We hire out machine-tending kits by the month to small machining shops, and we want our own arm for them: a six-axis bench arm with a two-finger parallel gripper that runs on air. Plan on 400 a year. Hirers aren't gentle. They crash it, knock it and unplug it in the middle of a job. So a crash should cost us a cheap part and not a joint, and their people must be able to push the arm clear by hand afterwards. After a year in the store, unplugged, it must still know where its joints are.

It has to carry 7 kg on the flange, gripper included, at 745 mm from the base axis to the wrist centre. Parts weigh up to 5 kg, are often oily, are gripped across 22 to 26 mm, and mustn't drop if the air fails. I want 300° of swing at the base, 180°/s on the three big joints and 300°/s on the wrist, and repeat placing within 0.1 mm. Two people lift it on to the bench, so 40 kg at most. The shoulder pivot can't sit more than 350 mm above the bench, or the arm won't get under the machine doors. Expect coolant mist and fine chips, but no jets.

Our benches have four M10 threads on a 135 mm square. The tool end must be ISO 9409-1-31.5-4-M5, so our other tools fit. The controller cabinet exists already: 200 V three-phase motor outputs with 2 kW in all, 24 V, 5 V and 6 bar. Arm and gripper should cost us under €9,000 to build. We have milling, turning, painting and assembly in house, and regular suppliers for sheet metal, mouldings, forgings, extrusions, castings, gears, grinding, rubber, circuit boards and looms.

# The design

**What 7 kg at full stretch asks of each joint**

I take the load's centre as 80 mm beyond the flange, and the flange as 95 mm from the wrist centre. With a 380 mm upper arm and a 360 mm forearm offset by 28 mm, the payload hangs 916 mm from the shoulder axis J2: 7 × 9.81 × 0.916 = 63 N m. The arm's own weight brings J2 to about 120 N m and the elbow J3 to about 55, both estimates. The wrist bend J5 sees 7 × 9.81 × 0.175 = 12 N m from the payload, and so does the forearm roll J4 when the wrist is bent sideways.

**Gears without backlash**

Planetary gears are cheaper, but 3 arcminutes of play at 745 mm is 0.65 mm, against the 0.1 mm wanted. So all six axes get strain-wave gears.

- **J1 and J2:** size 32, 120:1, rated 178 N m and 459 peak. A size 25 set, rated 87, would fail at J2.
- **J3:** size 25, 100:1, 87 N m against 55.
- **J4 and J5:** size 17, 18 and 19 N m against 12.
- **J6:** size 14, 7 N m, enough for 7 kg held 100 mm off the axis.

At J1 to J3, one crossed-roller bearing per gearhead takes the tilting load. J2 and J3 also have a ball bearing on a trunnion from the far cheek.

**Main motors that fit under a low shoulder**

Lifting 120 N m at 180°/s through a gear of 70% efficiency takes about 540 W and 1.4 N m at the motor. A 750 W motor with 2.1 N m rated covers that.

A framed servo of this power with a brake is about 80 mm square and 140 long. Upright in the base, it would lift the shoulder from 305 mm to at least 360, over the limit. Crosswise at J2, it would stand some 80 mm out of the shoulder's side, and hung outside with a belt it invites knocks. So I use a frameless motor on the joint's own axis, with a hollow shaft, brake and encoder. It reaches 57 mm back from its mounting face.

Three such motors share every turned piece but the elbow's shaft, which serves the price. Each brake gives 2.5 N m, so J2 holds 300 N m.

**Bolted joints that must not creep**

J2's peak torque on the 65 mm screw circle is 459 / 0.0325 = 14 kN. Eight M5 screws at about 7 kN each, as much as the cast face bears under their heads, hold only 8.4 kN on plain metal at a friction of 0.15. Diamond-coated shims, at 0.4 or more, hold 22 kN. Similar shims sit at the circular splines and cups.

**Castings for the links**

Milled from solid, the shoulder needs a block of 238 × 160 × 236 mm, or 24 kg of aluminium, most of it cut away. Die-casting tools don't pay at 400 a year. So ten pieces are sand cast in A356, mostly with 5 mm walls, 1.5° of draft and 2 mm of stock on machined faces. In the upper arm, strength isn't the limit: a plain box of 107 × 80 mm with 5 mm walls sees about 9 MPa at J2's peak torque, so there is room for windows and a hatch.

The forearm is round, so its tube and ring are turned from 6061. Most flat pieces are laser cut. Shafts, jaws and the tool flange are 42CrMo4.

**A short wrist**

A 95 mm servo in line with the flange has to start past the J5 bearings, 32.5 mm from their axis. It would push the flange out by some 90 mm, and J5 would need 18 N m of its 19 just to hold the load. So both wrist servos lie across the fork. One drives J5 by a belt. The other drives J6 by a belt, a shaft along the J5 axis and a pair of mitre gears. The price is that J5 also turns J6, which the controller must correct. J4 uses the same 100 W servo, with a belt to a hollow reducer.

**Crashes that cost a cheap part**

At J1 a hardened 12 mm pin in the shoulder meets the tongue of a laser-cut S355 ring. Peak torque puts 459 / 0.0675 = 6.8 kN on the tongue. Just above its root fillets, 11.8 mm from the pin's centre, the section is 12.3 wide and 9.53 thick, which gives about 330 MPa, under the 355 yield. A full-speed crash bends the tongue, and the ring is renewed. J2 lands on polyurethane buffers. J3 has one buffer and, at its lower end, a polyamide stop that crushes. All of these act only just past the ends of travel.

**A grip that outlasts the air**

Two opposed pistons would need bores of about 25 mm for 300 N a jaw, and a separate linkage to keep the jaws together. One 50 mm piston gives 1,178 N at 6 bar, and its crosshead moves both jaws through sloping slots. Without friction that is 700 N a jaw. I count on 300, because the slots and slides rub hard under the fingers' leverage.

A 5 kg part needs about 135 N in a brake stop, taking 27 m/s² with gravity included. Rubber pads should hold 2 × 300 × 0.29 = 175 N when oily. A double check valve on the gripper traps the air.

With 400 N at its tip, a finger sees about 310 MPa at the lower screw hole. That is above the yield of 6061 aluminium, so the fingers are nickel-plated 42CrMo4. It is quenched and tempered, because the larger piston asked for below would raise the stress to about 490 MPa.

**Lines through turning joints**

Nine lines climb a 20 mm pipe through J1. They are loose cores in braided sleeves, clamped 230 mm apart. At 170° of twist, a 1.55 mm core shears by 0.775 × 2.97 / 230 = 1%. The air hoses and jaw sensor lead pass J1, J3 and the wrist in outside conduits, and go through J4 with the wrist leads.

A board in the connector box passes on the six brake outputs, and a button there releases all six brakes. A 2.4 Ah battery keeps the turn counts at 0.1 mA for 24,000 hours.

**Building and mending it**

Motors and gearheads are built on the bench. The J1 gearhead goes on its deck, then the motor from below, then the shoulder. The upper arm drops between the cheeks with its gearhead inside, and its motor follows from the side. Elbow, forearm, wrist and gripper come next, the wrist loom with them, then the rest of the harness, the round covers, the box and the floor plate.

The J2 and J3 motors come out on four screws each, behind a cover, while the joint stays bolted. The J1 motor comes out from below, after the harness is drawn.

**Check against the brief**

- **Payload and reach:** met on paper. The reach is 746 mm against the 745 wanted, and each joint's rated torque exceeds its gravity load. The gear sets' ratings and lengths must be confirmed with the supplier.
- **Speed:** to be tested. The axes are geared for 200°/s or more at J1 to J3, and 350 or more at the wrist. J2 needs 3,600 rpm at 180°/s, a little above the 3,400 at which its motor gives rated power.
- **Repeat placing:** to be tested.
- **Base swing:** met, 340° for the 300° asked.
- **Mass:** met, estimated at 31 kg, under the 40 allowed.
- **Shoulder height:** met, 305 mm where 350 is the most.
- **Bench and tool faces:** met. The gripper's 5 mm dowel is bonded into its own spacer and slides into the flange. Fixed in the flange, it would stand 9 mm out of the face, and every other tool would need a hole for it. The tool ring ends 6 mm behind the flange's face, so a tool of any width can reach 6 mm down the spigot. A ring 3 mm longer would leave only 3 mm to tools wider than 58 mm.
- **Supply:** to be tested. The motors' ratings add up to 2,550 W, so they can't all run at full power together. The controller must cap their sum at 2 kW, and the moves that this slows have still to be worked out.
- **Gripped width:** met, 19 to 29 mm between the pads, which takes in 22 to 26.
- **Oily 5 kg part, and loss of air:** missed on oil; loss of air is to be tested. The margin on oil is modest. It is 1.3 where a friction grip should have 2, so the piston must grow to 63 mm, and the gripper with it: 2 × 300 × (63 / 50)² × 0.29 = 276 N. That is barely twice the 135 N, so the 300 N and the 0.29 must be measured first. The wider body, and the places of its screws, seals and valve, have still to be worked out.
- **Mist and chips:** to be tested. Every joint of the arm is sealed, J4 by its reducer's own seals, but the gripper's jaws move in open windows. If chips get into their track, the windows need wipers.
- **Crash parts:** missed in part. Cheap stops guard only the ends of travel at J1 to J3, and are still to be tested. A hit in mid travel, or past the range of a wrist axis, loads the gears. The J1 ring is cheap, but it lies under the shoulder, so changing it is a depot job. Between the gripper and its spacer, a spring-loaded breakaway clutch must give way in a sideways hit on the fingers before any gear reaches its peak torque, and its switch must stop the arm. Clutch, larger gripper and 5 kg part must still be weighed against the 7 kg. J4 and J5 need crushable stops; J6 turns a full circle, which leaves no room for one. The clutch's height and release force, and places for the stops clear of the conduits, have still to be worked out. For all other hits, the controller must be set to stop at a jump in motor current, though a fast one will still reach the gears. That stays open: the joints need slip clutches that give way below their gears' peak torque, and these have yet to be designed.
- **Pushing clear by hand:** missed in part, and still to be tested. The button frees all brakes at once, so someone must hold the arm up, and it works only in the controller's service mode. A selector must free one joint at a time, J2 to J5 in short pulses, so that the arm only sinks in small steps. Its place, the length of the pulses and the brake board's circuit for them have still to be worked out.
- **A year unplugged:** met on paper, 2.7 years.
- **Cost:** not costed, so the €9,000 limit isn't shown to be kept. Quotes for the bought parts and castings, and our own hours, must settle it before release. Three near-identical main motors, three identical servos, sand castings and laser-cut plates serve it.

Two weak spots remain. Changing the J4 belt means taking off the wrist and forearm tube and drawing the lines back. And the outer wrist conduit limits J6 to 180° each way, and to less with J5 at an end of its range. The bare flange could turn 360° each way.

The model that follows doesn't have the 63 mm piston and its larger gripper, the breakaway clutch, the joints' slip clutches, the stops at J4 and J5 or the brake selector. All of them must be made, and tried under load, with oil and in crashes, before its release.

design.py (build123d, millimetres) builds the pieces and their assembly, and ends with product, the parts list, where each made piece names the folder of its shop programs. Its other words: bodies: what moves as one, the first standing still; joins: how the copies of a body hold; joints: a tree, each at 0 in the pose drawn; stops: copies that meet at the end of a range; loops: pins that close a linkage; couples: gears, screws, belts and cables; cables: drawn only; order: each copy with the way it comes from, and how far; show: about six seconds of the product at work; stands: false if it is held, hung or bolted down; mounted: what a wall, door or bench holds; along: threaded on before the wire is fixed; yearly: how many are made in a year; spec: the ratings, loads, sizes and flows of such a product; drives: what moves each axis; tools: tool points with their payload; tolerances: datums, sizes and fits that matter, by piece. Part 1 of 6:

FILE: design.py
"""Six-axis industrial arm, 7 kg at 745 mm, with a parallel air gripper."""

import math
from collections import namedtuple
from functools import cache

from build123d import *


# ================================================================ sizes
J2_OFFSET, J2_HEIGHT = 5, 305
UPPER_ARM = 380
J4_OFFSET = 28
FOREARM = 360
FOREARM_DIP = 33  # below level
GRIPPER_TURN = 12
J2_RANGE, J3_RANGE, OVERRUN = (-90, 135), (-36, 174), 2  # buffers meet the link this far past each end

# castings and fits
DRAFT = math.tan(math.radians(1.5))
CAST_WALL, BLEND = 5, 8
STOCK = 2  # left on cast faces that are machined
PLAY = 0.03  # off the diameter of a pilot
GRIP = 0.05  # on the diameter of a pressed piece
RACE_GRIP, SMALL_RACE_GRIP = 0.02, 0.01  # off the bore that holds a bearing's outer ring
PIN_GRIP = 0.03  # an undersize reamer, where only its fit holds a pin
PIN_PLAY, PIN_POSITION = 0.03, 0.02  # an oversize reamer, where a dowel slides in; the zone of each hole's place
RACE_PLAY = 0.03  # off an aluminium seat on which a bearing's inner ring is bonded
FLOAT, SHIM_T = 0.5, 0.3  # behind a bearing that mustn't locate; the peeled shim behind one that does
LIP = 1.16  # a lip seal's free height over its gap
SEAL_LAND = 3  # of machined face beyond the lip of a J2 or J3 seal; a cone leads the lip on to it
SQUEEZE = 0.7  # by which a clamp shortens its rubber insert
LEAD_IN = 0.4
MASTER_D, MASTER_DEPTH, MASTER_PITCH = 3, 3, 13  # a hole each side of a joint's gap: a two-pin gauge sets the axis to zero

# screws: pitch, clearance hole, counterbore, cap head, key
Thread = namedtuple("Thread", "pitch clear sink head key")
METRIC = {2.5: Thread(0.45, 2.9, 5, 4.5, 2), 3: Thread(0.5, 3.4, 6, 5.5, 2.5), 4: Thread(0.7, 4.5, 7.5, 7, 3), 5: Thread(0.8, 5.5, 9, 8.5, 4),
          6: Thread(1, 6.6, 11, 10, 5), 8: Thread(1.25, 9, 14, 13, 6), 10: Thread(1.5, 11, 22, 16, 16)}
GLAND_PITCH = 1.5
BASE_CONDUIT_D, ELBOW_CONDUIT_D, WRIST_CONDUIT_D = 17, 13, 10  # smooth polyurethane; their bores are 14, 10.5 and 8
BUTTON_HEAD = {2.5: (4.7, 1.4), 3: (5.7, 1.65), 4: (7.6, 2.2), 5: (9.5, 2.75), 6: (10.5, 3.3)}
FLAT_HEAD = {2.5: 5.6, 3: 6.72, 4: 8.96, 5: 11.2}

# base and connector box
BARREL_D, BASE_TOP = 160, 133
FOOT, FOOT_T, FOOT_CORNER, FOOT_PITCH = 168, 17, 11, 135
FOOT_SEAT, FLOOR_WASHER, FLOOR_BOLT_L = 15.5, (10.5, 20, 2), 30
DECK = 95
FLOOR_D, FLOOR_PCD, FLOOR_RECESS, FLOOR_T = 144, 134, 4, 1.52
STOP_BORE, STOP_D, STOP_T, STOP_DOWEL, STOP_DOWEL_SINK = 88, 120, 9.53, (5.5, 9, 8), 2.6
STOP_DOWEL_PLAY = 0.3  # in the ring, for the scatter of the bearing's counterbores; in a crash the ring slips up against the dowels
TONGUE_ROOT, TONGUE_TIP, TONGUE_W, TONGUE_NOTCH = 53, 72, (13, 8.3), 7  # springs back from 480 N m; bends 40 degrees under 130 J
STOP_PIN, STOP_PIN_R = (12, 55), 67.5  # 600 MPa in the pin and 140 MPa in its seat while the tongue bends
BOX_START, BOX_END, BOX_HALF, BOX_LOW, BOX_TOP, BOX_WALL, BOSS_BLEND = 81, 127, 48, 16, 115, 6, 30
ROOF_END, ROOF_LOW = 153, 98
PANEL_T, PANEL_WALL, SOCKET_Z, AIR_PORT_Y, AIR_PORT_Z = 28, 4, 65, 8, 91.5
ROOF_ROUND, PANEL_NECK, GLAND_WASHER = 6, 2.5, (20.5, 27, 1.5)
# Bayonet sockets, shell sizes 20 and 16: place, barrel, panel hole, flange, screw pitch, rings (radius, contacts)
Socket = namedtuple("Socket", "y barrel hole flange pitch rings")
POWER_SOCKET = Socket(-17, 31.8, 29, 36.5, 29.4, ((3, 4), (7, 9), (11, 15)))
SIGNAL_SOCKET = Socket(22, 25.4, 23, 31, 24.6, ((0, 1), (4, 6), (8, 12)))
BOARD_X, BOARD_Z, BOARD_W, BOARD_H, BOARD_T = 116, 46, 64, 46, 1.6
BOARD_HOLES = [(x, y) for x in (-28, 28) for y in (-8, 19)]
BOARD_PLUGS = {"J1 brake": (-20, 19), "J2 brake": (-12, 19), "J3 brake": (-4, 19), "wrist brakes": (12, 19),
               "button": (-23, 0), "controller": (-3, 0), "battery": (19, 0), "signals": (1, -9.5),
               "J2 encoder": (-18, -19), "wrist encoders": (-3, -19), "J3 encoder": (12, -19), "J1 encoder": (24.5, -19)}
EARTH_BAR, EARTH_BAR_PITCH, EARTH_WAYS, EARTH_WAY_PITCH, EARTH_D = (36, 8), 28, 5, 4, 1.6

# shoulder. Rows: height, how far forward, half depth, half width, fullness
SKIRT_LOW, SKIRT_SCREW_Z = 137, 155
J1_WEB, SHOULDER_FLOOR, FLOOR_RISE = 20, 13, 8.5  # 42 MPa at J2's peak torque
CHEEK_R, CHEEK_IN, CHEEK_OUT = 68, 52, 119
SHOULDER_ROWS = [(SKIRT_LOW - STOCK, 0, 80, 80, 2), (155, 0, 80, 80, 2), (175, 0, 80, 80.5, 2), (195, 1, 79, 85, 2.05), (215, 2, 76, 96, 2.2),
                 (235, 3, 73, 111, 2.55), (255, 4, 70, 123, 3.2), (280, J2_OFFSET, CHEEK_R, 127.5, 4.5), (J2_HEIGHT, J2_OFFSET, CHEEK_R, 128, 5.2)]
SADDLE, SADDLE_HOLE, SHOULDER_PARTING = 214, 80, -J2_OFFSET / 2
SADDLE_ROWS = [(0, 0, 0, 10), (18, 0.6, 0.6, 11), (36, 2, 4, 15), (50, 6.5, 11, 21), (65, 17, 20, 28), (80, 34, 29, 35), (98, 58, 40, 42)]  # from the middle, fall, flare, radius
HUB_R, HUB_GAP, HUB_SEAM = 69.5, 2.5, 0.5
BUFFER = (22, 6)
BUFFER_BLOCK, BUMPER_POST, BUMPER_POST_TOP = (-80, -46, -12, 12), (53, 80, -34, 12), 217  # from and to in x and y

# upper arm and elbow fork. Rows: height, front, rear, near side, far side, depth of the front chamfers
ARM_SEAM, ARM_SIDE, ARM_FLANGE = 263, 40, 12
ARM_ROWS = [(22, -58, 62, -ARM_SIDE, 46, 7), (55, -45, 74, -ARM_SIDE, 45, 12), (90, -33, 83, -ARM_SIDE, 43, 17), (135, -21, 92, -ARM_SIDE, 41, 20),
            (180, -9, 100, -ARM_SIDE, 40, 20), (222, 0, 107, -ARM_SIDE, 40, 20), (ARM_SEAM + STOCK, 5, 112, -ARM_SIDE, 40, 20)]
HATCH, HATCH_T = [(-4, 73, 4), (58, 63, 4), (58, 95, 13), (0, 102, 14)], 2.66
ELBOW_R, J3_HALF, CAP_SEAT, FAR_SEAT = 60, 45, 88, 67
HEAD_ROWS = [(ARM_SEAM - STOCK, 5, 112, -40, 40, 20), (282, 5, 111, -43, 42, 20), (303, 2, 104, -54, 51, 21), (324, -12, 93, -70, 60, 22),
             (345, -28, 80, -81, 63, 22), (366, -34, 66, -84, 64, 22), (388, -30, 50, -84, 64, 22)]
HEAD_ROOM = [(ARM_SEAM + 3, 76, 105, -30, 30, 7), (284, 74, 104, -36, 34, 7), (303, 62, 98, -47, 35, 7), (324, 34, 86, -63, 35, 7),
             (345, 12, 73, -75, 35, 7), (366, 0, 58, -78, 35, 7)]
SWING_R, SWING_HALF = 92, 32  # room for the elbow housing's tail
J3_STOP, J3_STOP_AT, J3_LAND = (14, 20), (67, -37.5, -23), (40, 93)
CAP_D, CAP_H, CAP_FACE_D, CAP_T = 113, 28, 89, 4
COVER_D, COVER_T, MOUTH_D, SPIGOT_H = 110, 3, 105, 4
COVER_PCD, COVER_ANGLES = 92, (0, 180, 283)
PRY_W, PRY_DEPTH, PRY_ANGLE = 8, 1.2, 45  # a notch under each cover's rim takes a screwdriver
CAP_PCD, CAP_ANGLES = 71, (90, 315)

# elbow housing. Rows: distance along the forearm, half width, bottom, top, fullness
ELBOW_HUB_R, TUBE_D, TUBE_BORE, RING_D = 59.5, 106, 101, 100
TUBE_START, TUBE_END, RING_END, TAIL = 93, 181, 193, 73
HOUSING_NECK = (TUBE_D / 2, J4_OFFSET - TUBE_D / 2, J4_OFFSET + TUBE_D / 2, 2)  # round and flush with the tube, whose end bears on it all round
HOUSING_ROWS = [(-TAIL, 26, 16, 52, 3), (-60, 29, 13, 56, 3), (-48, 31, 8, 60, 3), (-20, 36, -4, 72, 2.9), (10, 40, -18, 83, 2.7), (40, 44, -29, 87, 2.5),
                (68, 50, -27, 83, 2.2), (TUBE_START - 5, *HOUSING_NECK), (TUBE_START + 5, *HOUSING_NECK)]
HOUSING_ROOM = [(5 - TAIL, 21, 21, 47, 3), (-48, 26, 13, 55, 3), (-20, 31, 1, 67, 2.9), (10, 35, -12, 78, 2.7), (40, 37, -22, 82, 2.7),
                (60, 37, -22, 79, 2.6), (76, 40, -18, 77, 2.5)]
TIE_PCD, TIE_ANGLES, TUBE_SPIGOT, TUBE_PLAY = 90, (45, 125, 235, 315), 3, 0.15

# wrist
FORK_R, FORK_GAP, FORK_FLOOR, FORK_SIDE, FORK_RIM = 43.5, 41, 47, 52, 6
CROTCH, CROTCH_SLOPE = 313, 0.8
FORK_PAD_D, FORK_RELIEF = 92, 1.5  # the wrist body turns between machined pads; round them the cast faces stand back
COVER_OUT, WRIST_COVER_T = 63.5, 3.5
COVER_SCREWS = [(220, 28), (204, -23), (361, 24), (379, -17)]
RIM_SCREWS = [(213, 40.5), (344, 40.5), (266, -40.5), (296, -40.5), (FOREARM + 24, -32.6)]
WRIST_R, WRIST_HALF, NOSE_D, NOSE_END = 45.5, 39.5, 84, 67

# main motor of J1, J2 and J3, from its flange toward the gear
WEB = 7  # the wall between motor and gearhead, and the web that a gearhead drives
MOTOR_D, MOTOR_FLANGE_D, MOTOR_FLANGE_T, MOTOR_PCD, MOTOR_NOSE, MOTOR_REAR = 84, 104, 5, 94, 10, -42
STATOR_D, STATOR_BORE, STATOR_FROM, STATOR_TO, ROTOR_BORE = 76, 52, -28, 0, 40  # 18 kPa of shear in the air gap at rated torque
END_TURN, END_TURN_AIR, STATOR_LEDGE = 4, 2, 1.5
SHAFT_D, SHAFT_BORE, SHAFT_FROM, SHAFT_TO, SHAFT_FLAT, JOURNAL_GRIP = 30, 24, -57, 38, 14, 0.01
KEY, KEY_SINK, RINGS = (4, 10), 2.5, {32: (30.3, 1.5, 3.6), 20: (19, 1.2, 2.6), 8: (7.6, 0.8, 1.5)}  # DIN 6885 key; DIN 471 rings: groove, thickness, width
MOTOR_BEARING, NOSE_BEARING, FRONT_BEARING, REAR_BEARING, MOTOR_LIP = (30, 42, 7), (35, 47, 7), 6, -38, 2
MOTOR_SEAL, SEAL_AT = (35, 45, 4), 14
SHIELD_D, SHIELD_T, LEAD_PCD, LEAD_ANGLE = 78, 8, 69, 45
BRAKE_D, BRAKE_T, BRAKE_SEAT, BRAKE_PCD, BRAKE_ANGLES = 62, 13, -39, 54, (110, 230, 350)
ENCODER_D, ENCODER_T, ENCODER_SEAT, ENCODER_PCD, ENCODER_ANGLES = 60, 4.5, 27, 52, (50, 170, 290)
PIPE_D, PIPE_BORE, PIPE_FLANGE_D, PIPE_PCD, PIPE_FLANGE_T, PIPE_PLAY, PIPE_SEAL = 22.5, 20, 40, 33, 2, 0.15, (22.1, 29, 3.5)
BELL_BORE, BELL_R, BELL_T, BELL_SPACER, BELL_GAP = 18, 5, 6, 17, 0.5  # the fixed bell mouth under the J1 pipe
EARTH_ANGLE = 97.5

# gearheads, from their mounting face toward the output
# The sets are 42 and 34 long from the circular spline's face to the cup's end. hub_bore: of the link that turns round the gearhead
Gear = namedtuple("Gear", "outside spline_d spline_w spline_pcd m cup_d cup_end boss_d boss_pcd boss_m cup_bore bore bearing inner_pcd outer_pcd flange_d generator_bore hub_bore")
SIZE_32 = Gear(120, 110, 14, 100, 5, 82, 53, 52, 40, 8, 26, 23, (55, 120, 15), 65, 105, 76, 32, 126)
SIZE_25 = Gear(104, 85, 10, 75, 4, 64, 45, 35, 26, 5, 16, 12, (35, 95, 15), 45, 83, 55, 20, 106)
SPLINE_AT, ADAPTER_T, BOSS_T, BOSS_SINK, OUTPUT_T, OUTPUT_PILOT, CUP_PILOT, GENERATOR_FROM, GENERATOR_END = 11, 13, 4, 1, 3, 3, 3, 12, 26
GEAR_DOWEL = (6, 16)
FRICTION_T = 0.2  # of the diamond shims that carry the torque at a circular spline, a cup and an output hub
TRUNNION_BEARING, TRUNNION_BORE, BEARING_LIP = (65, 85, 10), 56, 3

# wrist servos, belts and reducers
SERVO_W, SERVO_L, SERVO_PILOT, SERVO_PCD, SERVO_SHAFT, PLATE_T = 40, 95, 30, 46, 8, 3.04
BELT_PITCH, BELT_W, BELT_BACK, PULLEY_W = 3, 6, 1.27, 8  # 3GT x 6 works at 120 N; peak torque pulls 80
WRIST_TEETH, SMALL_TEETH, LARGE_TEETH = 26, 20, 32
J4_MOTOR_X, J4_CENTRES, J4_UNIT_X, J4_SWING, PIVOT = 138, 26.3, 155, 5, (4, 3.1)  # swinging in its slots, the plate takes up 1.1 each way
BELT_WINDOW, BELT_WINDOW_X, BELT_WINDOW_ANGLE, BELT_COVER_L, BELT_COVER_ARC, BELT_COVER_T = (56, 50), 132, 270, 72, 82, 1.52
BELT_COVER_SCREWS = (48, 71)  # apart, along the tube and in degrees
J4_GUIDE, J4_GUIDE_HOLE, J4_GUIDE_DROP = (12, 15, 6), 14, 1.4  # bore, outside, length behind the plate
J5_MOTOR, J6_MOTOR, PULLEY_Y, PLATE_EAR, TAKE_UP = (232, -16), (274.5, 0), 51, (12, 28), 1.5
Unit = namedtuple("Unit", "flange_d flange_l pcd output_d output_l output_pcd cup_d")
J4_UNIT, J6_UNIT = Unit(80, 19, 74, 64, 18, 54, 46), Unit(70, 20, 64, 54, 16, 47, 38)
J4_HOLLOW, J4_SHAFT, J4_PIPE, J4_PIPE_PCD, J4_PIPE_ANGLES, RING_SPIGOT, RING_SPIGOT_L = 19, 25, (17.5, 15), 26, (0, 180), 88, 4
FORK_BORE, FORK_FLANGE_T, FORK_SCREWS, FORK_DOWEL, ACCESS_D = 62, 8, (25, 28), (5, 12), 9.5
J5_SPLINE_D, J5_SPLINE_PCD, J5_SPLINE_Y, J5_SPLINE_W, J5_CUP_D, J5_BOSS_D, J5_BOSS_PCD, J5_PILOT = 60, 54, 44, 6.5, 44, 27, 19, 2
WRIST_WEB, WRIST_BEARING, WRIST_BEARING_Y, WRIST_SEAL, WRIST_SEAL_Y = (11, 17.5), (50, 65, 7), 24, (60, 70, 5), 32
CARRIER_D, CARRIER_PCD, CARRIER_T, INPUT_BEARING, INPUT_LIP_D, TIP_BEARING = 74, 68, 3, (8, 16, 5), 13, (5, 11, 5)
CAP_DOWEL, CAP_DOWEL_PCD = (4, 8), 67  # two carry the peak torque of J5 at 70 MPa
MITRE_MODULE, MITRE_TEETH, MITRE_FACE, MITRE_END, COLLAR_D = 1, 18, 3.5, 19, 10.4
J6_UNIT_Z = 38
MITRE_WAY = (23, 24)  # bore and depth under the J6 unit, through which its mitre gear goes in past the web

# tool flange to ISO 9409-1-31.5-4-M5, measured from the wrist centre
FLANGE_FACE, FLANGE_SPIGOT, FLANGE_PCD, FLANGE_RECESS, FLANGE_PIN, FLANGE_T = 95, 40, 31.5, 20, 5, 6
TOOL_RING_D, TOOL_RING_FROM, TOOL_RING_TO, SPACER_D, SPACER_PILOT = 92, 70, 89, 68, 14
TOOL_RING_WEB, TOOL_RING_RECESS, TOOL_RING_DOWEL = 3, 58, (3, 8)

# gripper, from the top of its cap toward the fingertips
GRIPPER_Z, GRIPPER_W, GRIPPER_D, GRIPPER_CORNER = 105, 86, 80, 20
GRIPPER_CAP, GRIPPER_END, GUIDE_T = 6, 34, 3.04
CYLINDER_D, CYLINDER_END, ROD_D, PISTON_T, STROKE, MAGNET = 50, 17, 8, 5, 6, (36, 42, 1.5)
JAW_TOP, JAW_FROM, JAW_TO, JAW_HALF, JAW_TRAVEL, JAW_PLAY = 21.5, 5.3, 39.5, 12, 5, 0.1
CROSSHEAD, PIN_X, PIN_D, PIN_L = (24, 8.4, 6), 8.5, 3, 18
FINGER_IN, FINGER_MID, FINGER_OUT, FINGER_HALF, LUG_END, KNUCKLE, FINGERTIP, TIP_STEP = 15, 23, 30, 6, 52, 61, 91, 0.5
PAD, PAD_SINK = (30, 9, 2), 1.5  # let into each finger's inner face
VALVE_T, HOSE_D = 8, 3.2

# Each link has a frame of its own. From the elbow on, +y is the side of the black cap.
ARM = Pos(-J2_OFFSET, 0, J2_HEIGHT)
ELBOW = ARM * Pos(0, 0, UPPER_ARM) * Rot(0, 0, 180) * Rot(0, FOREARM_DIP, 0)
FORK = ELBOW * Pos(0, 0, J4_OFFSET)
TO_X, TO_Y, FROM_X, FROM_Y, FLIP = Rot(0, 90, 0), Rot(-90, 0, 0), Rot(0, -90, 0), Rot(90, 0, 0), Rot(180, 0, 0)  # z turned to +x, +y, -x, -y, -z
TUBE = FORK * TO_X
WRIST = Pos((FORK * Pos(FOREARM, 0, 0)).position) * FLIP
TOOL = WRIST * Rot(0, 0, GRIPPER_TURN)
GRIPPER = TOOL * Pos(0, 0, GRIPPER_Z)


# ================================================================ outlines and bodies
def rounded(corners):
    """A closed outline through corners (x, y, radius)."""
    arcs = []
    for k, (x, y, r) in enumerate(corners):
        at, before, after = Vector(x, y), Vector(*corners[k - 1][:2]), Vector(*corners[(k + 1) % len(corners)][:2])
        a, b = (before - at).normalized(), (after - at).normalized()
        half = math.acos(max(a.dot(b), -1)) / 2
        arcs.append((at + a * (r / math.tan(half)), at + (a + b).normalized() * (r / math.sin(half) - r), at + b * (r / math.tan(half))) if r else (at, None, at))
    edges = []
    for k, (start, middle, end) in enumerate(arcs):
        following = arcs[(k + 1) % len(arcs)][0]
        if middle is not None:
            edges.append(Edge.make_three_point_arc(start, middle, end))
        if (following - end).length > 1e-6:
            edges.append(Edge.make_line(end, following))
    return Wire(edges)


def inset(corners, by):
    """The corners (x, y, radius) of an anticlockwise outline, moved inward."""
    moved = []
    for k, (x, y, r) in enumerate(corners):
        at = Vector(x, y)
        a, b = (at - Vector(*corners[k - 1][:2])).normalized(), (Vector(*corners[(k + 1) % len(corners)][:2]) - at).normalized()
        to = at + Vector(-a.Y - b.Y, a.X + b.X) * (by / (1 + a.dot(b)))
        moved.append((to.X, to.Y, r and max(r - math.copysign(1, a.cross(b).Z) * by, 0.5)))
    return moved


def rectangle(x0, x1, y0, y1, r=0):
    return [(x0, y0, r), (x1, y0, r), (x1, y1, r), (x0, y1, r)]


def centred(w, h, r=0):
    return rectangle(-w / 2, w / 2, -h / 2, h / 2, r)


def disc(d):
    return centred(d, d, d / 2)


def octagon(w, h, cut, r=0):
    x, y = w / 2, h / 2
    return [(x - cut, -y, r), (x, cut - y, r), (x, y - cut, r), (x - cut, y, r), (cut - x, y, r), (-x, y - cut, r), (-x, cut - y, r), (cut - x, -y, r)]


def oval(a, b, n):
    """Two halves, parted on the y axis, of an oval with half axes a and b. n is its fullness: 2 an ellipse, 5 nearly square."""
    turns = [k * math.pi / 16 for k in range(17)]
    reach = [(abs(math.sin(t)) ** n + abs(math.cos(t)) ** n) ** (-1 / n) for t in turns]
    return [Edge.make_spline([Vector(side * a * r * math.sin(t), side * b * r * math.cos(t)) for t, r in zip(turns, reach)],
                             [Vector(side * a * math.pi / 16, 0), Vector(-side * a * math.pi / 16, 0)], parameters=list(range(17)), scale=False) for side in (1, -1)]


def prism(corners, z0, z1, at=Location()):
    return at * Solid.extrude(Face(Pos(0, 0, z0) * rounded(corners)), (0, 0, z1 - z0))


def round_body(outline, at=Location()):
    """A body of revolution about z through (radius, z) or (radius, z, corner radius), closed along the axis."""
    corners = [(*p, 0)[:3] for p in outline]
    corners = [(0, corners[0][1], 0)] * bool(corners[0][0]) + corners + [(0, corners[-1][1], 0)] * bool(corners[-1][0])
    return at * Solid.revolve(Plane.XZ * Face(rounded(corners)), 360, Axis.Z)


def rod(d, z0, z1, at=Location()):
    return round_body([(d / 2, z0), (d / 2, z1)], at)


def hub(r, y0, y1, z=0):
    """A hub along y, with draft both ways from y = 0."""
    return round_body([(r + DRAFT * y0, y0), (r, 0), (r - DRAFT * y1, y1)], Pos(0, 0, z) * TO_Y * Rot(0, 0, 90))


def slab(corners, half, edge=0):
    """An outline (x, z, radius) drawn out to each side of y = 0 with draft, its ends bevelled by edge."""
    levels = [(half - edge, DRAFT * (half - edge)), (half, DRAFT * half + edge)][:1 + bool(edge)]
    levels = [*[(-y, by) for y, by in levels[::-1]], (0, 0), *levels]
    return Solid.make_loft([Plane.XZ.offset(y) * rounded(inset(corners, by)) for y, by in levels], ruled=True)


def tapered(corners, z0, z1, at=Location()):
    """An outline drawn from z0 to z1, narrowing by the draft."""
    return at * Solid.make_loft([Pos(0, 0, z0) * rounded(corners), Pos(0, 0, z1) * rounded(inset(corners, DRAFT * abs(z1 - z0)))], ruled=True)


def blended(body, other, r=BLEND):
    """Two bodies, with a fillet all round where they meet."""
    both = body + other
    return both.solid().fillet(r, new_edges(body, other, combined=both))


def beam(rows, wall=0):
    """The upper arm's chamfered section, lofted upward; with a wall, the room inside it."""
    sections = []
    for z, front, rear, near, far, bevel in rows:
        front, rear, near, far, bevel = front + wall, rear - wall, near + wall, far - wall, bevel - 0.6 * wall
        side = lambda y, s: [(front + DRAFT * (abs(y) - bevel), y - s * bevel, 8), (front + 1.2 * bevel, y, min(bevel, 12 - wall)), (rear - DRAFT * abs(y), y, min(bevel + 3, 14 - wall))]
        sections.append(Pos(0, 0, z) * rounded([(front, 0, 0), *side(near, -1), (rear, 0, 0), *side(far, 1)[::-1]]))
    return Solid.make_loft(sections)


# ================================================================ machined features
# A spot is a place on a face with z pointing out of it: it places a hole and the screw that goes into it.
Feature = namedtuple("Feature", "kind spots sizes")
FEATURES = []  # of the piece that was built last, for its programs


def spaced(count, first=0):
    return [first + 360 * k / count for k in range(count)]


def on_circle(pcd, angles, z=0, facing=1):
    return [Rot(0, 0, a) * Pos(pcd / 2, 0, z) * (Location() if facing > 0 else FLIP) for a in angles]


def on_rim(d, angles, z=0):
    return [Rot(0, 0, a) * Pos(d / 2, 0, z) * TO_X for a in angles]


def at(place, spots):
    return [place * spot for spot in spots]


def sunk(spots, by):
    return [spot * Pos(0, 0, -by) for spot in spots]


def cut(kind, spots, tool, **sizes):
    FEATURES.append(Feature(kind, spots, sizes))
    add([spot * tool for spot in spots], mode=Mode.SUBTRACT)


def point(d):
    return d / 2 / math.tan(math.radians(59))


def pitch_of(m):
    return METRIC[m].pitch if m in METRIC else GLAND_PITCH


def drilled(spots, d, depth, blind=False, reamed=False, above=0):
    cut("drill", spots, round_body([(d / 2, above), (d / 2, -depth)] + [(0, -depth - point(d))] * blind), d=d, depth=depth, blind=blind, reamed=reamed, above=above)


def tapped(spots, m, depth, blind=False, above=0):
    """The tap goes two pitches past a wall that it passes, and the drill further still."""
    pitch = pitch_of(m)
    core, depth = round(m - pitch, 1 if m > 3 else 2), depth + 2 * pitch * (not blind)
    drill = depth + (2 if blind else 1.6) * pitch
    outline = [(m / 2, above), (m / 2, -depth), (core / 2, -depth), (core / 2, -drill), (0, -drill - point(core))]
    cut("tap", spots, round_body(outline), m=m, pitch=pitch, core=core, depth=depth, drill=drill, above=above)


def spot_faced(spots, d, depth=0, above=0):
    cut("sink", spots, rod(d, -depth, above), d=d, depth=depth, above=above)


def clearance(spots, m, depth):
    drilled(spots, METRIC[m].clear, depth)


def counterbored(spots, m, depth, sink, above=0):
    spot_faced(spots, METRIC[m].sink, sink, above)
    drilled(sunk(spots, sink), METRIC[m].clear, depth - sink)


def countersunk(spots, m, depth):
    clearance(spots, m, depth)
    cut("countersink", spots, round_body([(FLAT_HEAD[m] / 2 + 0.2, 0.2), (0, -FLAT_HEAD[m] / 2)]), d=FLAT_HEAD[m])


def seat(spot, d, depth, cored=0, fit=False, through=False, above=0):
    """A round recess; one that fits has a lead-in. cored: the hole that is there already."""
    mouth = [(d / 2 + LEAD_IN, 0), (d / 2, -LEAD_IN)] if fit else [(d / 2, above)]
    cut("seat", [spot], round_body([*mouth, (d / 2, -depth)]), d=d, depth=depth, cored=cored, fit=fit, through=through, above=above)


def faced(spot, w, h, above=STOCK + 1):
    cut("face", [spot], prism(centred(w, h), 0, above), w=w, h=h, above=above)


def back_faced(spot, d, bore, above=STOCK + 1):
    """A face that is cut from behind, through its own bore."""
    cut("back", [spot], rod(d, 0, above), d=d, bore=bore, above=above)


def pocket(spot, corners, depth, through=False, above=0):
    cut("pocket", [spot], prism(corners, -depth, above), corners=corners, depth=depth, through=through, above=above)


def island(spot, corners, depth, reach):
    """A step of this width all round an outline that stays standing."""
    cut("island", [spot], prism(inset(corners, -reach), -depth, 0) - prism(corners, -depth, 0), corners=corners, depth=depth, reach=reach)


def slot(spots, length, width, depth, above=0):
    cut("slot", spots, prism(centred(length + width, width, width / 2), -depth, above), length=length, width=width, depth=depth, above=above)


def profiled(spot, corners, depth):
    """The outline of a piece that is cut from a block or a sheet."""
    FEATURES.append(Feature("profile", [spot], dict(corners=corners, depth=depth)))
    extrude(spot * Face(rounded(corners)), depth, dir=-Plane(spot).z_dir)


def turned(outline, lead_in=LEAD_IN):
    """A half section (radius, z) revolved about z, with a lead-in on every outside corner. A square corner (radius, z, r) is rounded."""
    ring = [(Vector(p[:2]), (*p, 0)[2]) for p in outline]
    if sum(a.cross(b).Z for (a, _), (b, _) in zip(ring, ring[1:] + ring[:1])) < 0:
        ring.reverse()
    section, corners, arcs = [], [], []
    for (before, _), (corner, r), (after, _) in zip(ring[-1:] + ring[:-1], ring, ring[1:] + ring[:1]):
        a, b = (corner - before).normalized(), (after - corner).normalized()
        square = corner.X > 0 and a.cross(b).Z > 0.99 and min((corner - before).length, (after - corner).length) > 3 * lead_in > 0
        ends = [(p.X, p.Y) for p in ([corner - a * (r or lead_in), corner + b * (r or lead_in)] if r or square else [corner])]
        section += ends
        corners += [(corner.X, corner.Y, r)] if r else [(*p, 0) for p in ends]
        arcs += [(*tuple(corner + (b - a) * r)[:2], r)] if r else []
    FEATURES.append(Feature("turned", [], dict(section=section, arcs=arcs)))
    revolve(Plane.XZ * Face(rounded(corners)), Axis.Z)


def ring_section(bore, d, z0, z1):
    return [(bore / 2, z0), (d / 2, z0), (d / 2, z1), (bore / 2, z1)]


def bearing_seat(gear):
    return gear.cup_end - BOSS_SINK


def bearing_face(gear):
    return bearing_seat(gear) + gear.bearing[2]


def output_face(gear):
    return bearing_face(gear) + OUTPUT_T


def seal_lip(gear):
    """The radius at which the lip of a hub's seal runs on its cheek."""
    return gear.outside / 2 + 3.5


EIGHT, BETWEEN = spaced(8), spaced(8, 22.5)
# On one circle round a motor: the screws and dowels that hold the gearhead in its casting, and the screws that hold the motor
GEAR_SPOTS, DRIVE_SPOTS, DOWEL_SPOTS = (on_circle(MOTOR_PCD, angles, 0, -1) for angles in (spaced(8, 30), spaced(4, 60), spaced(2, 15)))


def output_spots(gear, web=WEB):
    return on_circle(gear.inner_pcd, BETWEEN, output_face(gear) + web)


def gear_holes(place):
    """Through the wall that carries a gearhead, from the motor's side. The dowels are tight in this wall, and slide into the adapter."""
    clearance(at(place * Pos(0, 0, -WEB), GEAR_SPOTS + DRIVE_SPOTS), 5, WEB)
    drilled(at(place * Pos(0, 0, -WEB), DOWEL_SPOTS), GEAR_DOWEL[0] - PIN_GRIP, WEB, reamed=True)


def master_hole(spot):
    drilled([spot], MASTER_D, MASTER_DEPTH, blind=True, reamed=True, above=2)


# ================================================================ base
J1_GEAR = Pos(0, 0, DECK) * Rot(0, 0, -LEAD_ANGLE)
FOOT_SPOTS = [Pos(x * FOOT_PITCH / 2, y * FOOT_PITCH / 2, FOOT_SEAT) for x in (-1, 1) for y in (-1, 1)]
FLOOR_SPOTS = on_circle(FLOOR_PCD, spaced(4, 45), FLOOR_RECESS, -1)
STOP_SPOTS = on_circle(SIZE_32.outer_pcd, BETWEEN, STOP_T)
STOP_DOWEL_SPOTS = on_circle(SIZE_32.outer_pcd, BETWEEN[1:3] + BETWEEN[5:7], 0, -1)
BOX_SPOTS = [Pos(BOX_START, y, z) * TO_X for y in (-41, 41) for z in (26, 90)]
BASE_PLUG_SPOT = Pos(68, 1.5 - BOX_HALF, 100) * FROM_Y
J1_MASTER = [Pos(0, BARREL_D / 2, (BASE_TOP + SKIRT_LOW + way * MASTER_PITCH) / 2) * TO_Y for way in (-1, 1)]
BASE_WINDOW = rectangle(-34, 34, 26, 82, 8)
BASE_PLATE_T, BASE_PLATE_SPOTS = 5, [Pos(BOX_START, y, 55) * TO_X for y in (-38.5, 38.5)]
SIDEWAYS = Plane.YZ.location  # an outline in y and z, drawn along x
UPRIGHT = Plane.XZ.location  # an outline in x and z, drawn toward -y


@cache
def base_skin():
    r = BARREL_D / 2
    blend = [(50, -61.5, 0), (64.5, 0.2 - BOX_HALF, BOSS_BLEND), (BOX_START - 2, 0.2 - BOX_HALF, 0)]  # of the barrel into the boss of the connector box
    with BuildPart() as skin:
        add(slab(rectangle(-FOOT / 2 - 1, FOOT / 2 + 1, -STOCK - 2, FOOT_T + 2), FOOT / 2 + 1) & prism(octagon(FOOT + 4, FOOT, FOOT_CORNER + 2, 4), -10, 30))
        add(round_body([(r + 3, 10), (r + 3, FOOT_T + 1.5), (r, FOOT_T + 5, 6), (r, BASE_TOP + 10)]) & slab(rectangle(-FOOT, FOOT, 0, BASE_TOP + 2 * STOCK), FOOT / 2))
        add(slab(rectangle(30, BOX_START + 3.5, 8, BOX_TOP + 1), BOX_HALF, 3))
        add(prism(blend + [(x, -y, radius) for x, y, radius in blend[::-1]], 0, BASE_TOP) & slab(rectangle(30, BOX_START + 3.5, 9, BOX_TOP - 1), FOOT / 2))
    return skin.part


@cache
def base_room():
    r, ledge, under, over = BARREL_D / 2 - CAST_WALL, FLOOR_PCD / 2 - 5, DECK - WEB - 1.5, DECK + 1.5
    with BuildPart() as room:
        add(round_body([(ledge, -10), (ledge, 13), (r, 17, 4), (r, under, 4), (MOTOR_D / 2 - STOCK, under), (MOTOR_D / 2 - STOCK, over), (r, over, 3), (r, BASE_TOP - 8),
                        (r - 4, BASE_TOP - 3), (r - 4, BASE_TOP + 10)]))
        add(prism(BASE_WINDOW, 50, BOX_START + 10, SIDEWAYS))
    return room.part


def make_base():
    with BuildPart() as part:
        add(base_skin() - base_room())
        faced(FLIP, FOOT + 4, FOOT + 4, 2 * STOCK + 1)
        seat(FLIP, FLOOR_D, FLOOR_RECESS, cored=FLOOR_PCD - 10)
        seat(Pos(0, 0, DECK - WEB) * FLIP, MOTOR_FLANGE_D + 2, 0, cored=MOTOR_D - 2 * STOCK, above=STOCK)
        tapped(FLOOR_SPOTS, 3, 6, blind=True)
        drilled([Pos(-72, y, 0) * FLIP for y in (-48, 48)], 8, 9, blind=True, reamed=True)  # floor dowels
        faced(Pos(0, 0, BASE_TOP), BARREL_D + 2, BARREL_D + 2, 2 * STOCK + 1)
        seat(Pos(0, 0, DECK), SIZE_32.outside + 4, 0, cored=MOTOR_D - 2 * STOCK, above=STOCK)
        seat(Pos(0, 0, DECK), MOTOR_D, WEB, cored=MOTOR_D - 2 * STOCK, fit=True, through=True)
        gear_holes(J1_GEAR)
        spot_faced(FOOT_SPOTS, METRIC[10].sink, above=5)
        clearance(FOOT_SPOTS, 10, FOOT_T)
        faced(Pos(BOX_START, 0, BOX_TOP / 2) * TO_X, BOX_TOP + 10, FOOT + 4, 4)
        tapped(BOX_SPOTS, 4, 10, blind=True)
        tapped(BASE_PLATE_SPOTS, 3, 6, blind=True)
        spot_faced([BASE_PLUG_SPOT], 8, above=6)
        tapped([BASE_PLUG_SPOT], 4, 6, blind=True)
        master_hole(J1_MASTER[0])
    return part.part


def make_floor_plate():
    with BuildPart() as part:
        profiled(Pos(0, 0, FLOOR_T), disc(FLOOR_D - 1), FLOOR_T)
        clearance(on_circle(FLOOR_PCD, spaced(4, 45), FLOOR_T), 3, FLOOR_T)
    return part.part


def make_stop_ring():
    """Screwed and dowelled to the J1 bearing. The pin in the shoulder meets its tongue one degree past each end of the range.
    A crash bends the tongue toward a notch and further into the pin's way, and the ring is then renewed."""
    r, root, turn = STOP_D / 2, TONGUE_W[0] / 2, math.radians(74)
    notch, round_ = root + TONGUE_NOTCH, TONGUE_NOTCH / 2 - 0.4
    side = [(r, -r, r), (r, r * math.tan(turn / 2), r), (notch, (r - notch * math.cos(turn)) / math.sin(turn), 1), (notch, TONGUE_ROOT, round_), (root, TONGUE_ROOT, round_), (TONGUE_W[1] / 2, TONGUE_TIP, 1)]
    with BuildPart() as part:
        profiled(Pos(0, 0, STOP_T), side + [(-x, y, radius) for x, y, radius in side[::-1]], STOP_T)
        drilled([Pos(0, 0, STOP_T)], STOP_BORE, STOP_T)
        countersunk(STOP_SPOTS, 5, STOP_T)
        spot_faced(STOP_DOWEL_SPOTS, STOP_DOWEL[1] + STOP_DOWEL_PLAY, STOP_DOWEL_SINK + 0.3)
    return part.part


BOX_SECTION = rectangle(-BOX_HALF - 0.5, BOX_HALF + 0.5, BOX_LOW - 0.5, BOX_TOP + 0.5, 6)
BOX_SINK = 10
PANEL_SPOTS = [Pos(BOX_END, y, z) * TO_X for y in (-22, 22) for z in (24, 91)]
BOARD = Pos(BOARD_X, 0, BOARD_Z) * FROM_X * Rot(0, 0, 90)
BOARD_SPOTS = at(BOARD, [Pos(x, y) for x, y in BOARD_HOLES])
GLAND_SPOT, BUTTON_SPOT = Pos(108, -10, BOX_TOP - 1), Pos(113, -35, BOX_TOP - 1)
EARTH_PLACE, ROOF_T = Pos(BOARD_X, 23, 103) * FROM_X * Rot(0, 0, 90), 7
EARTH_SPOTS = at(EARTH_PLACE, [Pos(x * EARTH_BAR_PITCH / 2, 0) for x in (-1, 1)])
LEAD_Y = -42.5
ROOF_LEAD_SPOT = Pos(ROOF_END, LEAD_Y, 104) * TO_X


@cache
def box_skin():
    with BuildPart() as skin:
        add(tapered(BOX_SECTION, BOX_START - STOCK, ROOF_END, SIDEWAYS))
        add(prism([(0, 0, 0), (ROOF_END + 0.2, 0, 0), (ROOF_END + 0.2, BOX_TOP - 1, ROOF_ROUND), (0, BOX_TOP + 8, 0)], -60, 60, UPRIGHT), mode=Mode.INTERSECT)
        add(Solid.make_loft([SIDEWAYS * Pos(0, 0, x) * rounded(rectangle(-60, 60, 0, ROOF_LOW - 2.3 + DRAFT * (x - BOX_END)))
                             for x in (BOX_END + STOCK, ROOF_END + 1)]), mode=Mode.SUBTRACT)
    return skin.part


@cache
def box_room():
    start, back, mouth = BOX_START - STOCK, BOX_END - BOX_WALL, inset(BOX_SECTION, CAST_WALL - 0.5)
    with BuildPart() as room:
        add(tapered(mouth, start, back, SIDEWAYS))
        add([tapered(rectangle(y - 14 * (y < 0) - 7, y + 14 * (y > 0) + 7, z - 14 * (z < SOCKET_Z) - 7, z + 7, 7), back + 1, start, SIDEWAYS)
             for _, y, z in (spot.position for spot in BOX_SPOTS)], mode=Mode.SUBTRACT)
        add([round_body([(4.5, BOARD_X - back - 1), (3.8, 1.5)], spot) for spot in BOARD_SPOTS + EARTH_SPOTS], mode=Mode.SUBTRACT)
        add(prism(rectangle(-24, 4, BOX_TOP - 1 - ROOF_T, BOX_TOP + 5, 3), 93, back + 1, SIDEWAYS), mode=Mode.SUBTRACT)  # pad for the gland's thread
        add(tapered(mouth, start, start - 18, SIDEWAYS))
    return room.part


def make_connector_box():
    depth = BOX_END - BOX_START
    with BuildPart() as part:
        add(box_skin() - box_room())
        faced(Pos(BOX_START, 0, (BOX_LOW + BOX_TOP) / 2) * FROM_X, 104, 104)
        spot_faced(BOARD_SPOTS + EARTH_SPOTS, 9, above=2)
        tapped(EARTH_SPOTS, 4, 9.5, blind=True)
        tapped(BOARD_SPOTS, 3, 7.5, blind=True)
        rear = SIDEWAYS * Pos(0, 0, BOX_END)
        pocket(rear, rectangle(-60, 60, 4, ROOF_LOW, 10), 0, above=ROOF_END - BOX_END + 1)
        pocket(rear, rectangle(-32, 32, 63, 85, 5), BOX_WALL, through=True)
        pocket(rear, rectangle(-AIR_PORT_Y - 6, AIR_PORT_Y + 6, 75, AIR_PORT_Z + 5, 5), BOX_WALL, through=True)
        counterbored(sunk(BOX_SPOTS, -depth), 4, depth, BOX_SINK)
        tapped(PANEL_SPOTS[::2], 4, 8, blind=True)
        tapped(PANEL_SPOTS[1::2], 4, BOX_WALL)
        spot_faced([ROOF_LEAD_SPOT], 7, 0.5)
        tapped(sunk([ROOF_LEAD_SPOT], 0.5), 3, 7, blind=True)
        for spot, face_d, m, wall in ((GLAND_SPOT, 31, 20, ROOF_T), (BUTTON_SPOT, 12, 8, CAST_WALL)):
            spot_faced([spot], face_d, above=2)
            tapped([spot], m, wall)
    return part.part


PANEL_FACE = BOX_END + PANEL_T
PANEL_STEP, PANEL_STEP_T, SOCKET_BACK = 86, 3, 12
SOCKETS = {socket: SIDEWAYS * Pos(socket.y, SOCKET_Z, PANEL_FACE) for socket in (POWER_SOCKET, SIGNAL_SOCKET)}
SOCKET_SPOTS = [place * spot for socket, place in SOCKETS.items() for spot in on_circle(socket.pitch * math.sqrt(2), spaced(4, 45))]
AIR_INLETS = [Pos(PANEL_FACE - PANEL_STEP_T, y, AIR_PORT_Z) * TO_X for y in (-AIR_PORT_Y, AIR_PORT_Y)]
AIR_OUTLETS = [spot * FLIP for spot in sunk(AIR_INLETS, PANEL_T - PANEL_STEP_T)]
PANEL_LEAD_SPOTS = [Pos(PANEL_FACE, LEAD_Y, z) * TO_X for z in (81, 62)]
PANEL_SIDE_SPOTS = [Pos(BOX_END + 4, 1 - BOX_HALF, z) * FROM_Y for z in (24, 58, 80)]
BREATHER_SPOT = Pos(BOX_END + 19, 1 + PANEL_NECK - BOX_HALF, 91) * FROM_Y
BATTERY_PLACE = SIDEWAYS * Pos(0, 40, PANEL_FACE - PANEL_WALL) * FLIP
BATTERY_SPOTS = at(BATTERY_PLACE, [Pos(y, 0) for y in (-32, 32)])


def make_connector_housing():
    face, half = SIDEWAYS * Pos(0, 0, PANEL_FACE), BOX_HALF - 1
    side = [(half, BOX_LOW + 1, 5), (half, PANEL_STEP - 2.5, 2), (half - PANEL_NECK, PANEL_STEP, 5), (half - PANEL_NECK, ROOF_LOW - 0.5, 3)]
    with BuildPart() as part:
        profiled(face, side + [(-y, z, r) for y, z, r in side[::-1]], PANEL_T)
        pocket(face, rectangle(-60, 60, PANEL_STEP, 112, 7), PANEL_STEP_T)
        for socket, place in SOCKETS.items():
            seat(place, socket.hole, PANEL_WALL, through=True)
        drilled(AIR_INLETS, 2.5, PANEL_T - PANEL_STEP_T)
        tapped(AIR_INLETS + AIR_OUTLETS, 3, 5, blind=True)
        pocket(SIDEWAYS * Pos(0, 0, BOX_END) * Rot(0, 180, 0), rectangle(-39, 39, 30, 84, 7), PANEL_T - PANEL_WALL)
        counterbored(sunk(PANEL_SPOTS, -PANEL_T), 4, PANEL_T, PANEL_T - 10)
        tapped(SOCKET_SPOTS, 3, PANEL_WALL)
        tapped(BATTERY_SPOTS, 3, PANEL_WALL)
        tapped(PANEL_LEAD_SPOTS, 3, 7, blind=True)
        tapped(PANEL_SIDE_SPOTS, 2.5, 5, blind=True)
        pocket(SIDEWAYS * Pos(0, 0, BOX_END) * Rot(0, 180, 0), rectangle(28, 39, 72, 94.5, 5), PANEL_T - 6)
        tapped([BREATHER_SPOT], 5, 9 - PANEL_NECK)
    return part.part


# ================================================================ shoulder
J2_GEAR = ARM * Pos(0, -CHEEK_IN, 0) * TO_Y
J2_FAR = ARM * Pos(0, CHEEK_IN, 0) * Rot(0, 0, 180) * TO_Y
PLATE_Z = DECK + output_face(SIZE_32)
SKIRT_SPOT = Pos(0, 2 - BARREL_D / 2, SKIRT_SCREW_Z) * FROM_Y
CONDUIT_SPOT = Pos(64, 86, 287) * TO_X
STOP_PIN_SPOT = Pos(STOP_PIN_R, 0, PLATE_Z + FLOOR_RISE) * FLIP  # through the post behind the saddle
SADDLE_BUFFER_SPOT = Pos(-60, 0, 199.4) * Rot(0, -31, 0)  # square to the upper arm's front at the end of J2's range
J2_MASTER = [Pos(CHEEK_R, CHEEK_IN + (way * MASTER_PITCH - HUB_GAP) / 2, 0) * TO_X for way in (-1, 1)]


def shoulder_body(rows):
    """The barrel flows into a drum about J2."""
    z, forward, a, b, n = rows[-1]
    with BuildPart() as body:
        add(Solid.make_loft([Pos(-row[1], 0, row[0]) * Wire(oval(*row[2:])) for row in rows]))
        add(Pos(-forward, 0, z) * Solid.revolve(Face(Wire([oval(a, b, n)[1], Edge.make_line((0, -b), (0, b))])), 180, Axis.Y))
    return body.part

def shoulder_gap(wall=0):
    """Between the cheeks: a saddle that falls away and widens toward the front and the rear, under the two drums."""
    half = CHEEK_IN + STOCK + 1.4 * wall
    with BuildPart() as gap:
        for side in (-1, 1):
            add(Solid.make_loft([SIDEWAYS * Pos(0, 0, SHOULDER_PARTING + side * x) * rounded(rectangle(-half - flare * (1 + wall / 100), half + flare * (1 + wall / 100),
                                 SADDLE - wall - fall * (1 + wall / 50), 440, r + wall)) for x, fall, flare, r in SADDLE_ROWS]))
        if wall:
            add([rod(2 * (CHEEK_R + 1 - 1.2 * wall), -CHEEK_OUT, STOCK - 2.1 * wall, place) for place in (J2_GEAR, J2_FAR)], mode=Mode.SUBTRACT)
        else:
            add(cheek_pads((J2_GEAR, J2_FAR), SIZE_32, CHEEK_R + 1, CHEEK_OUT), mode=Mode.SUBTRACT)
            add(prism(rectangle(*BUMPER_POST, 6), PLATE_Z, BUMPER_POST_TOP), mode=Mode.SUBTRACT)  # the upper arm's bumper lands on it
    return gap.part


@cache
def shoulder_skin():
    side = CHEEK_OUT + STOCK - 0.8
    plan = [(x + SHOULDER_PARTING, y * (side + 1.8 * (x == 0)), 0) for x, y in ((-95, -1), (0, -1), (95, -1), (95, 1), (0, 1), (-95, 1))]
    rib = tapered(rectangle(-9.5, 9.5, PLATE_Z + FLOOR_RISE, BUMPER_POST_TOP + 1, 4), STOP_PIN_R, BARREL_D / 2 - 1.5, SIDEWAYS)  # behind the stop pin
    return (shoulder_body(SHOULDER_ROWS) & prism(plan, 100, 400)) + round_body([(20, -22), (16.5, STOCK)], CONDUIT_SPOT) + rib


def cheek_pads(places, gear, r, depth):
    """The lands of a hub's two seals, each with a 45 degree lead-in."""
    land = seal_lip(gear) + SEAL_LAND
    return [round_body([(r, -depth), (r, land - r), (land - STOCK, STOCK)], place) for place in places]


@cache
def shoulder_room():
    under, r, hole = PLATE_Z + FLOOR_RISE, BARREL_D / 2 - CAST_WALL, SIZE_32.boss_d / 2 - STOCK
    floor = under + SHOULDER_FLOOR
    rows = [(max(z, floor), forward, a - CAST_WALL, b - CAST_WALL - 1.5 * (z > 180), n) for z, forward, a, b, n in SHOULDER_ROWS[1:] if z != 175]
    with BuildPart() as room:
        add(shoulder_body(rows) - shoulder_gap(CAST_WALL))
        add(round_body([(r, SKIRT_LOW - 10), (r, under, 1), (42, under, 2), (39, PLATE_Z - 1.5), (hole, PLATE_Z - 1.5), (hole, floor + 1)]))
        add([prism(rectangle(*block, 6), floor - 1, SADDLE + 10) for block in (BUFFER_BLOCK, BUMPER_POST)], mode=Mode.SUBTRACT)  # the blocks for both buffers stand on the floor
        add(rod(SADDLE_HOLE, floor + 15, SADDLE + 10))
        for place in (J2_GEAR, J2_FAR):
            add(round_body([(MOTOR_D / 2 - STOCK, 10), (MOTOR_D / 2 - STOCK, -20), (MOUTH_D / 2 - STOCK, -20), (MOUTH_D / 2 - STOCK, CHEEK_IN - CHEEK_OUT - 15)], place))
    return room.part


def machine_cheek(place, mouth, pad_d):
    """A fork's cheek, from its mouth in: the cover's seat, the motor's or trunnion's seat, and the inner face."""
    faced(place * Pos(0, 0, -mouth) * FLIP, 130, 130, 4)
    seat(place * Pos(0, 0, -mouth) * FLIP, MOUTH_D, mouth - WEB, cored=MOUTH_D - 2 * STOCK, fit=True)
    seat(place * Pos(0, 0, -WEB) * FLIP, MOTOR_D, WEB + STOCK, cored=MOTOR_D - 2 * STOCK, fit=True, through=True)
    back_faced(place, pad_d, MOTOR_D)
    slot([place * on_circle(MOUTH_D + 2 * PRY_W + 2, [PRY_ANGLE], -mouth, -1)[0]], PRY_W, PRY_W, PRY_DEPTH)


def buffer_seat(spot, above):
    spot_faced([spot], BUFFER[0] + 0.5, above=above)
    tapped([spot], 6, 10, blind=True)


TRUNNION_ANGLES = BETWEEN[::2]


def make_shoulder():
    with BuildPart() as part:
        add(shoulder_skin() - shoulder_gap() - shoulder_room())
        faced(Pos(0, 0, SKIRT_LOW) * FLIP, BARREL_D + 2, BARREL_D + 2)
        seat(Pos(0, 0, PLATE_Z) * FLIP, 84, 0, cored=SIZE_32.boss_d - 2 * STOCK, above=STOCK)
        seat(Pos(0, 0, PLATE_Z) * FLIP, SIZE_32.boss_d, J1_WEB + STOCK, cored=SIZE_32.boss_d - 2 * STOCK, fit=True, through=True)
        back_faced(Pos(0, 0, PLATE_Z + J1_WEB), 78, SIZE_32.boss_d)
        clearance(at(J1_GEAR, on_circle(SIZE_32.inner_pcd, BETWEEN, output_face(SIZE_32), -1)), 5, J1_WEB)
        drilled([STOP_PIN_SPOT], STOP_PIN[0] - PIN_GRIP, BUMPER_POST_TOP - PLATE_Z - FLOOR_RISE, reamed=True, above=1)
        for place in (J2_GEAR, J2_FAR):
            machine_cheek(place, CHEEK_OUT - CHEEK_IN, 2 * CHEEK_R + 4)
        gear_holes(J2_GEAR)
        tapped(at(J2_FAR, on_circle(MOTOR_PCD, TRUNNION_ANGLES, -WEB, -1)), 5, WEB)
        spot_faced([SKIRT_SPOT], 8, above=3)
        tapped([SKIRT_SPOT], 4, CAST_WALL - 2)
        spot_faced([CONDUIT_SPOT], 35, above=STOCK + 0.5)
        tapped([CONDUIT_SPOT], 20, 16)
        buffer_seat(SADDLE_BUFFER_SPOT, 5)
        master_hole(J1_MASTER[1])
        master_hole(ARM * J2_MASTER[1])
    return part.part


# ================================================================ upper arm
HUB_HALF = CHEEK_IN - HUB_GAP
SEAM_SPOTS = [Pos(x, y, ARM_SEAM) for x in (27, 63) for y in (-19, 19)]
SEAM_DOWELS = [Pos(45, y, ARM_SEAM) for y in (-31, 31)]
SEAM_WINDOW, HARNESS_T = rectangle(76, 104, -28, 28, 8), 3
HATCH_PLACE = UPRIGHT * Pos(0, 0, ARM_SIDE)
HATCH_SPOTS = [Pos(x, z) for x, z in ((2, 77), (51, 87))]
HATCH_WINDOW = [(9, 77, 5), (45, 72, 5), (45, 91, 5), (9, 95, 5)]
SEAM_BUTTON_SPOT = Pos(62, 0.7 - ARM_SIDE, ARM_SEAM - 6) * FROM_Y  # just under the seam, so that its thread lies in one casting
BUMPER_SPOT = Pos(76, -24, 71) * TO_X
BUMPER_BOSS_D = 26  # a full wall round the bumper's seat, run into the arm's near side
PLUG_SINK = 0.3
ARM_PLUG_SPOTS = [Pos(-10, -ARM_SIDE, 72) * FROM_Y, Pos(0, 6 - HUB_HALF, 0) * Rot(0, 8, 0) * Pos(1.2 - HUB_R, 0, 0) * FROM_X]


def hub_room(gear, near, far, r, bored):
    """Round a gearhead that enters at y = -near: its chamber, with stock as far as it is bored, the web it drives, and the seat of the far bearing."""
    web, pilot, lip = output_face(gear) - near, gear.boss_d / 2 - STOCK, TRUNNION_BEARING[1] / 2 - 4
    wall, mouth = far - TRUNNION_BEARING[2] - BEARING_LIP, gear.hub_bore / 2 - STOCK
    chamber = round_body([(mouth, -far - 10), (mouth, bored - near + 0.5), (r, bored - near + 3), (r, wall, 2), (lip, wall), (lip, far + 10)], TO_Y)
    plate = round_body([(r + 1, web + 0.5), (gear.flange_d / 2 + 2, web + 0.5), (gear.flange_d / 2, web - 1.5)][::-1] +
                      [(r + 1, web + WEB), (gear.flange_d / 2 + 2, web + WEB), (gear.flange_d / 2, web + WEB + 1.5)], TO_Y)
    return chamber, plate - rod(2 * pilot, -far, far, TO_Y)


def machine_hub(place, gear, half, reach, bored):
    """Both ends of a hub, the bore round the gearhead, the web that this drives, and the far bearing's seat."""
    far, cored = place * Pos(0, 0, 2 * half + HUB_GAP), gear.hub_bore - 2 * STOCK
    seat(place * Pos(0, 0, HUB_GAP) * FLIP, 2 * reach, 0, cored=cored, above=12)
    seat(place * Pos(0, 0, HUB_GAP) * FLIP, gear.hub_bore, bored - HUB_GAP, cored=cored, fit=True)
    seat(place * Pos(0, 0, output_face(gear)) * FLIP, gear.flange_d + 5, 0, cored=gear.boss_d - 2 * STOCK, above=STOCK)
    seat(far, 2 * reach, 0, cored=TRUNNION_BEARING[1] - 8, above=12)
    seat(far, TRUNNION_BEARING[1] - RACE_GRIP, TRUNNION_BEARING[2], cored=TRUNNION_BEARING[1] - 8, fit=True)
    back = place * Pos(0, 0, output_face(gear) + WEB)
    seat(back, min(gear.flange_d + 5, TRUNNION_BEARING[1] - 9), 0, cored=gear.boss_d - 2 * STOCK, above=STOCK)
    seat(back, gear.boss_d, WEB, cored=gear.boss_d - 2 * STOCK, fit=True, through=True)
    clearance(at(place, output_spots(gear)), gear.m, WEB)


@cache
def upper_arm_skin():
    seam = round_body([(HUB_R - HUB_SEAM, -2 * HUB_SEAM), (HUB_R + HUB_SEAM, 0), (HUB_R - HUB_SEAM, 2 * HUB_SEAM)], TO_Y * Rot(0, 0, -90))  # the bead along the mould's parting
    return blended(beam(ARM_ROWS), hub(HUB_R, -HUB_HALF - STOCK, HUB_HALF + STOCK)) + seam


@cache
def upper_arm_room():
    chamber, web = hub_room(SIZE_32, CHEEK_IN, HUB_HALF, SIZE_32.hub_bore / 2 + 0.5, output_face(SIZE_32))
    rows = [(30, -50, 62, -ARM_SIDE, 42, 9), *ARM_ROWS[1:-1], (ARM_SEAM - ARM_FLANGE, 4, 111, -ARM_SIDE, 40, 20)]
    with BuildPart() as room:
        add(beam(rows, CAST_WALL))
        add(prism(inset(HATCH, -3), -9, 0, HATCH_PLACE), mode=Mode.SUBTRACT)
        add(rod(BUMPER_BOSS_D, -10, 5, BUMPER_SPOT), mode=Mode.SUBTRACT)
        add(rod(TRUNNION_BEARING[1] + 3 * CAST_WALL, HUB_HALF - TRUNNION_BEARING[2] - BEARING_LIP, HUB_HALF, TO_Y), mode=Mode.SUBTRACT)
        add(chamber)
        add(web, mode=Mode.SUBTRACT)
        add(prism(SEAM_WINDOW, ARM_SEAM - 20, ARM_SEAM + 10))
    return room.part


def make_upper_arm():
    with BuildPart() as part:
        add(upper_arm_skin() - upper_arm_room())
        machine_hub(Pos(0, -CHEEK_IN, 0) * TO_Y, SIZE_32, HUB_HALF, HUB_R + 1, output_face(SIZE_32))
        pocket(HATCH_PLACE, HATCH, HATCH_T, above=BLEND / 2)
        pocket(HATCH_PLACE * Pos(0, 0, -HATCH_T), HATCH_WINDOW, 9 - HATCH_T, through=True)
        tapped(at(HATCH_PLACE, sunk(HATCH_SPOTS, HATCH_T)), 2.5, 9 - HATCH_T)
        faced(Pos(58, 0, ARM_SEAM), 112, 84)
        pocket(Pos(0, 0, ARM_SEAM), inset(SEAM_WINDOW, -3), HARNESS_T)
        tapped(SEAM_SPOTS, 6, ARM_FLANGE)
        drilled(SEAM_DOWELS, 5, 7, blind=True, reamed=True)
        spot_faced([SEAM_BUTTON_SPOT], 11, above=2)
        tapped([SEAM_BUTTON_SPOT], 6, 10, blind=True)
        spot_faced([BUMPER_SPOT], 14.5, above=6)
        tapped([BUMPER_SPOT], 5, 10)
        spot_faced(ARM_PLUG_SPOTS[:1], 6, PLUG_SINK, above=BLEND / 2)  # a square start for the drill, in the hub's blend
        tapped(ARM_PLUG_SPOTS, 4, CAST_WALL + 0.5, above=BLEND / 2)
        master_hole(J2_MASTER[0])
    return part.part


def make_hatch():
    with BuildPart() as part:
        profiled(Location(), inset(HATCH, 0.3), HATCH_T)
        countersunk(HATCH_SPOTS, 2.5, HATCH_T)
    return part.part


# ================================================================ elbow fork
J3_NEAR = Pos(0, -J3_HALF, UPPER_ARM) * TO_Y
J3_FAR = Pos(0, J3_HALF, UPPER_ARM) * Rot(0, 0, 180) * TO_Y
SEAM_GRIP = 14
SEAM_BOSS = (METRIC[6].sink + 2 * CAST_WALL, 50)  # across and high: it walls each seam screw's counterbore off from the cable room
BACK_FITTING_SPOT = Pos(109, -20, 277) * TO_X
SIDE_FITTING_SPOT = Pos(86, 40, 277) * TO_Y
FORK_PLUG_SPOT = Pos(5.3, -14, 282) * FROM_X  # under the edge that the elbow housing's tail sweeps
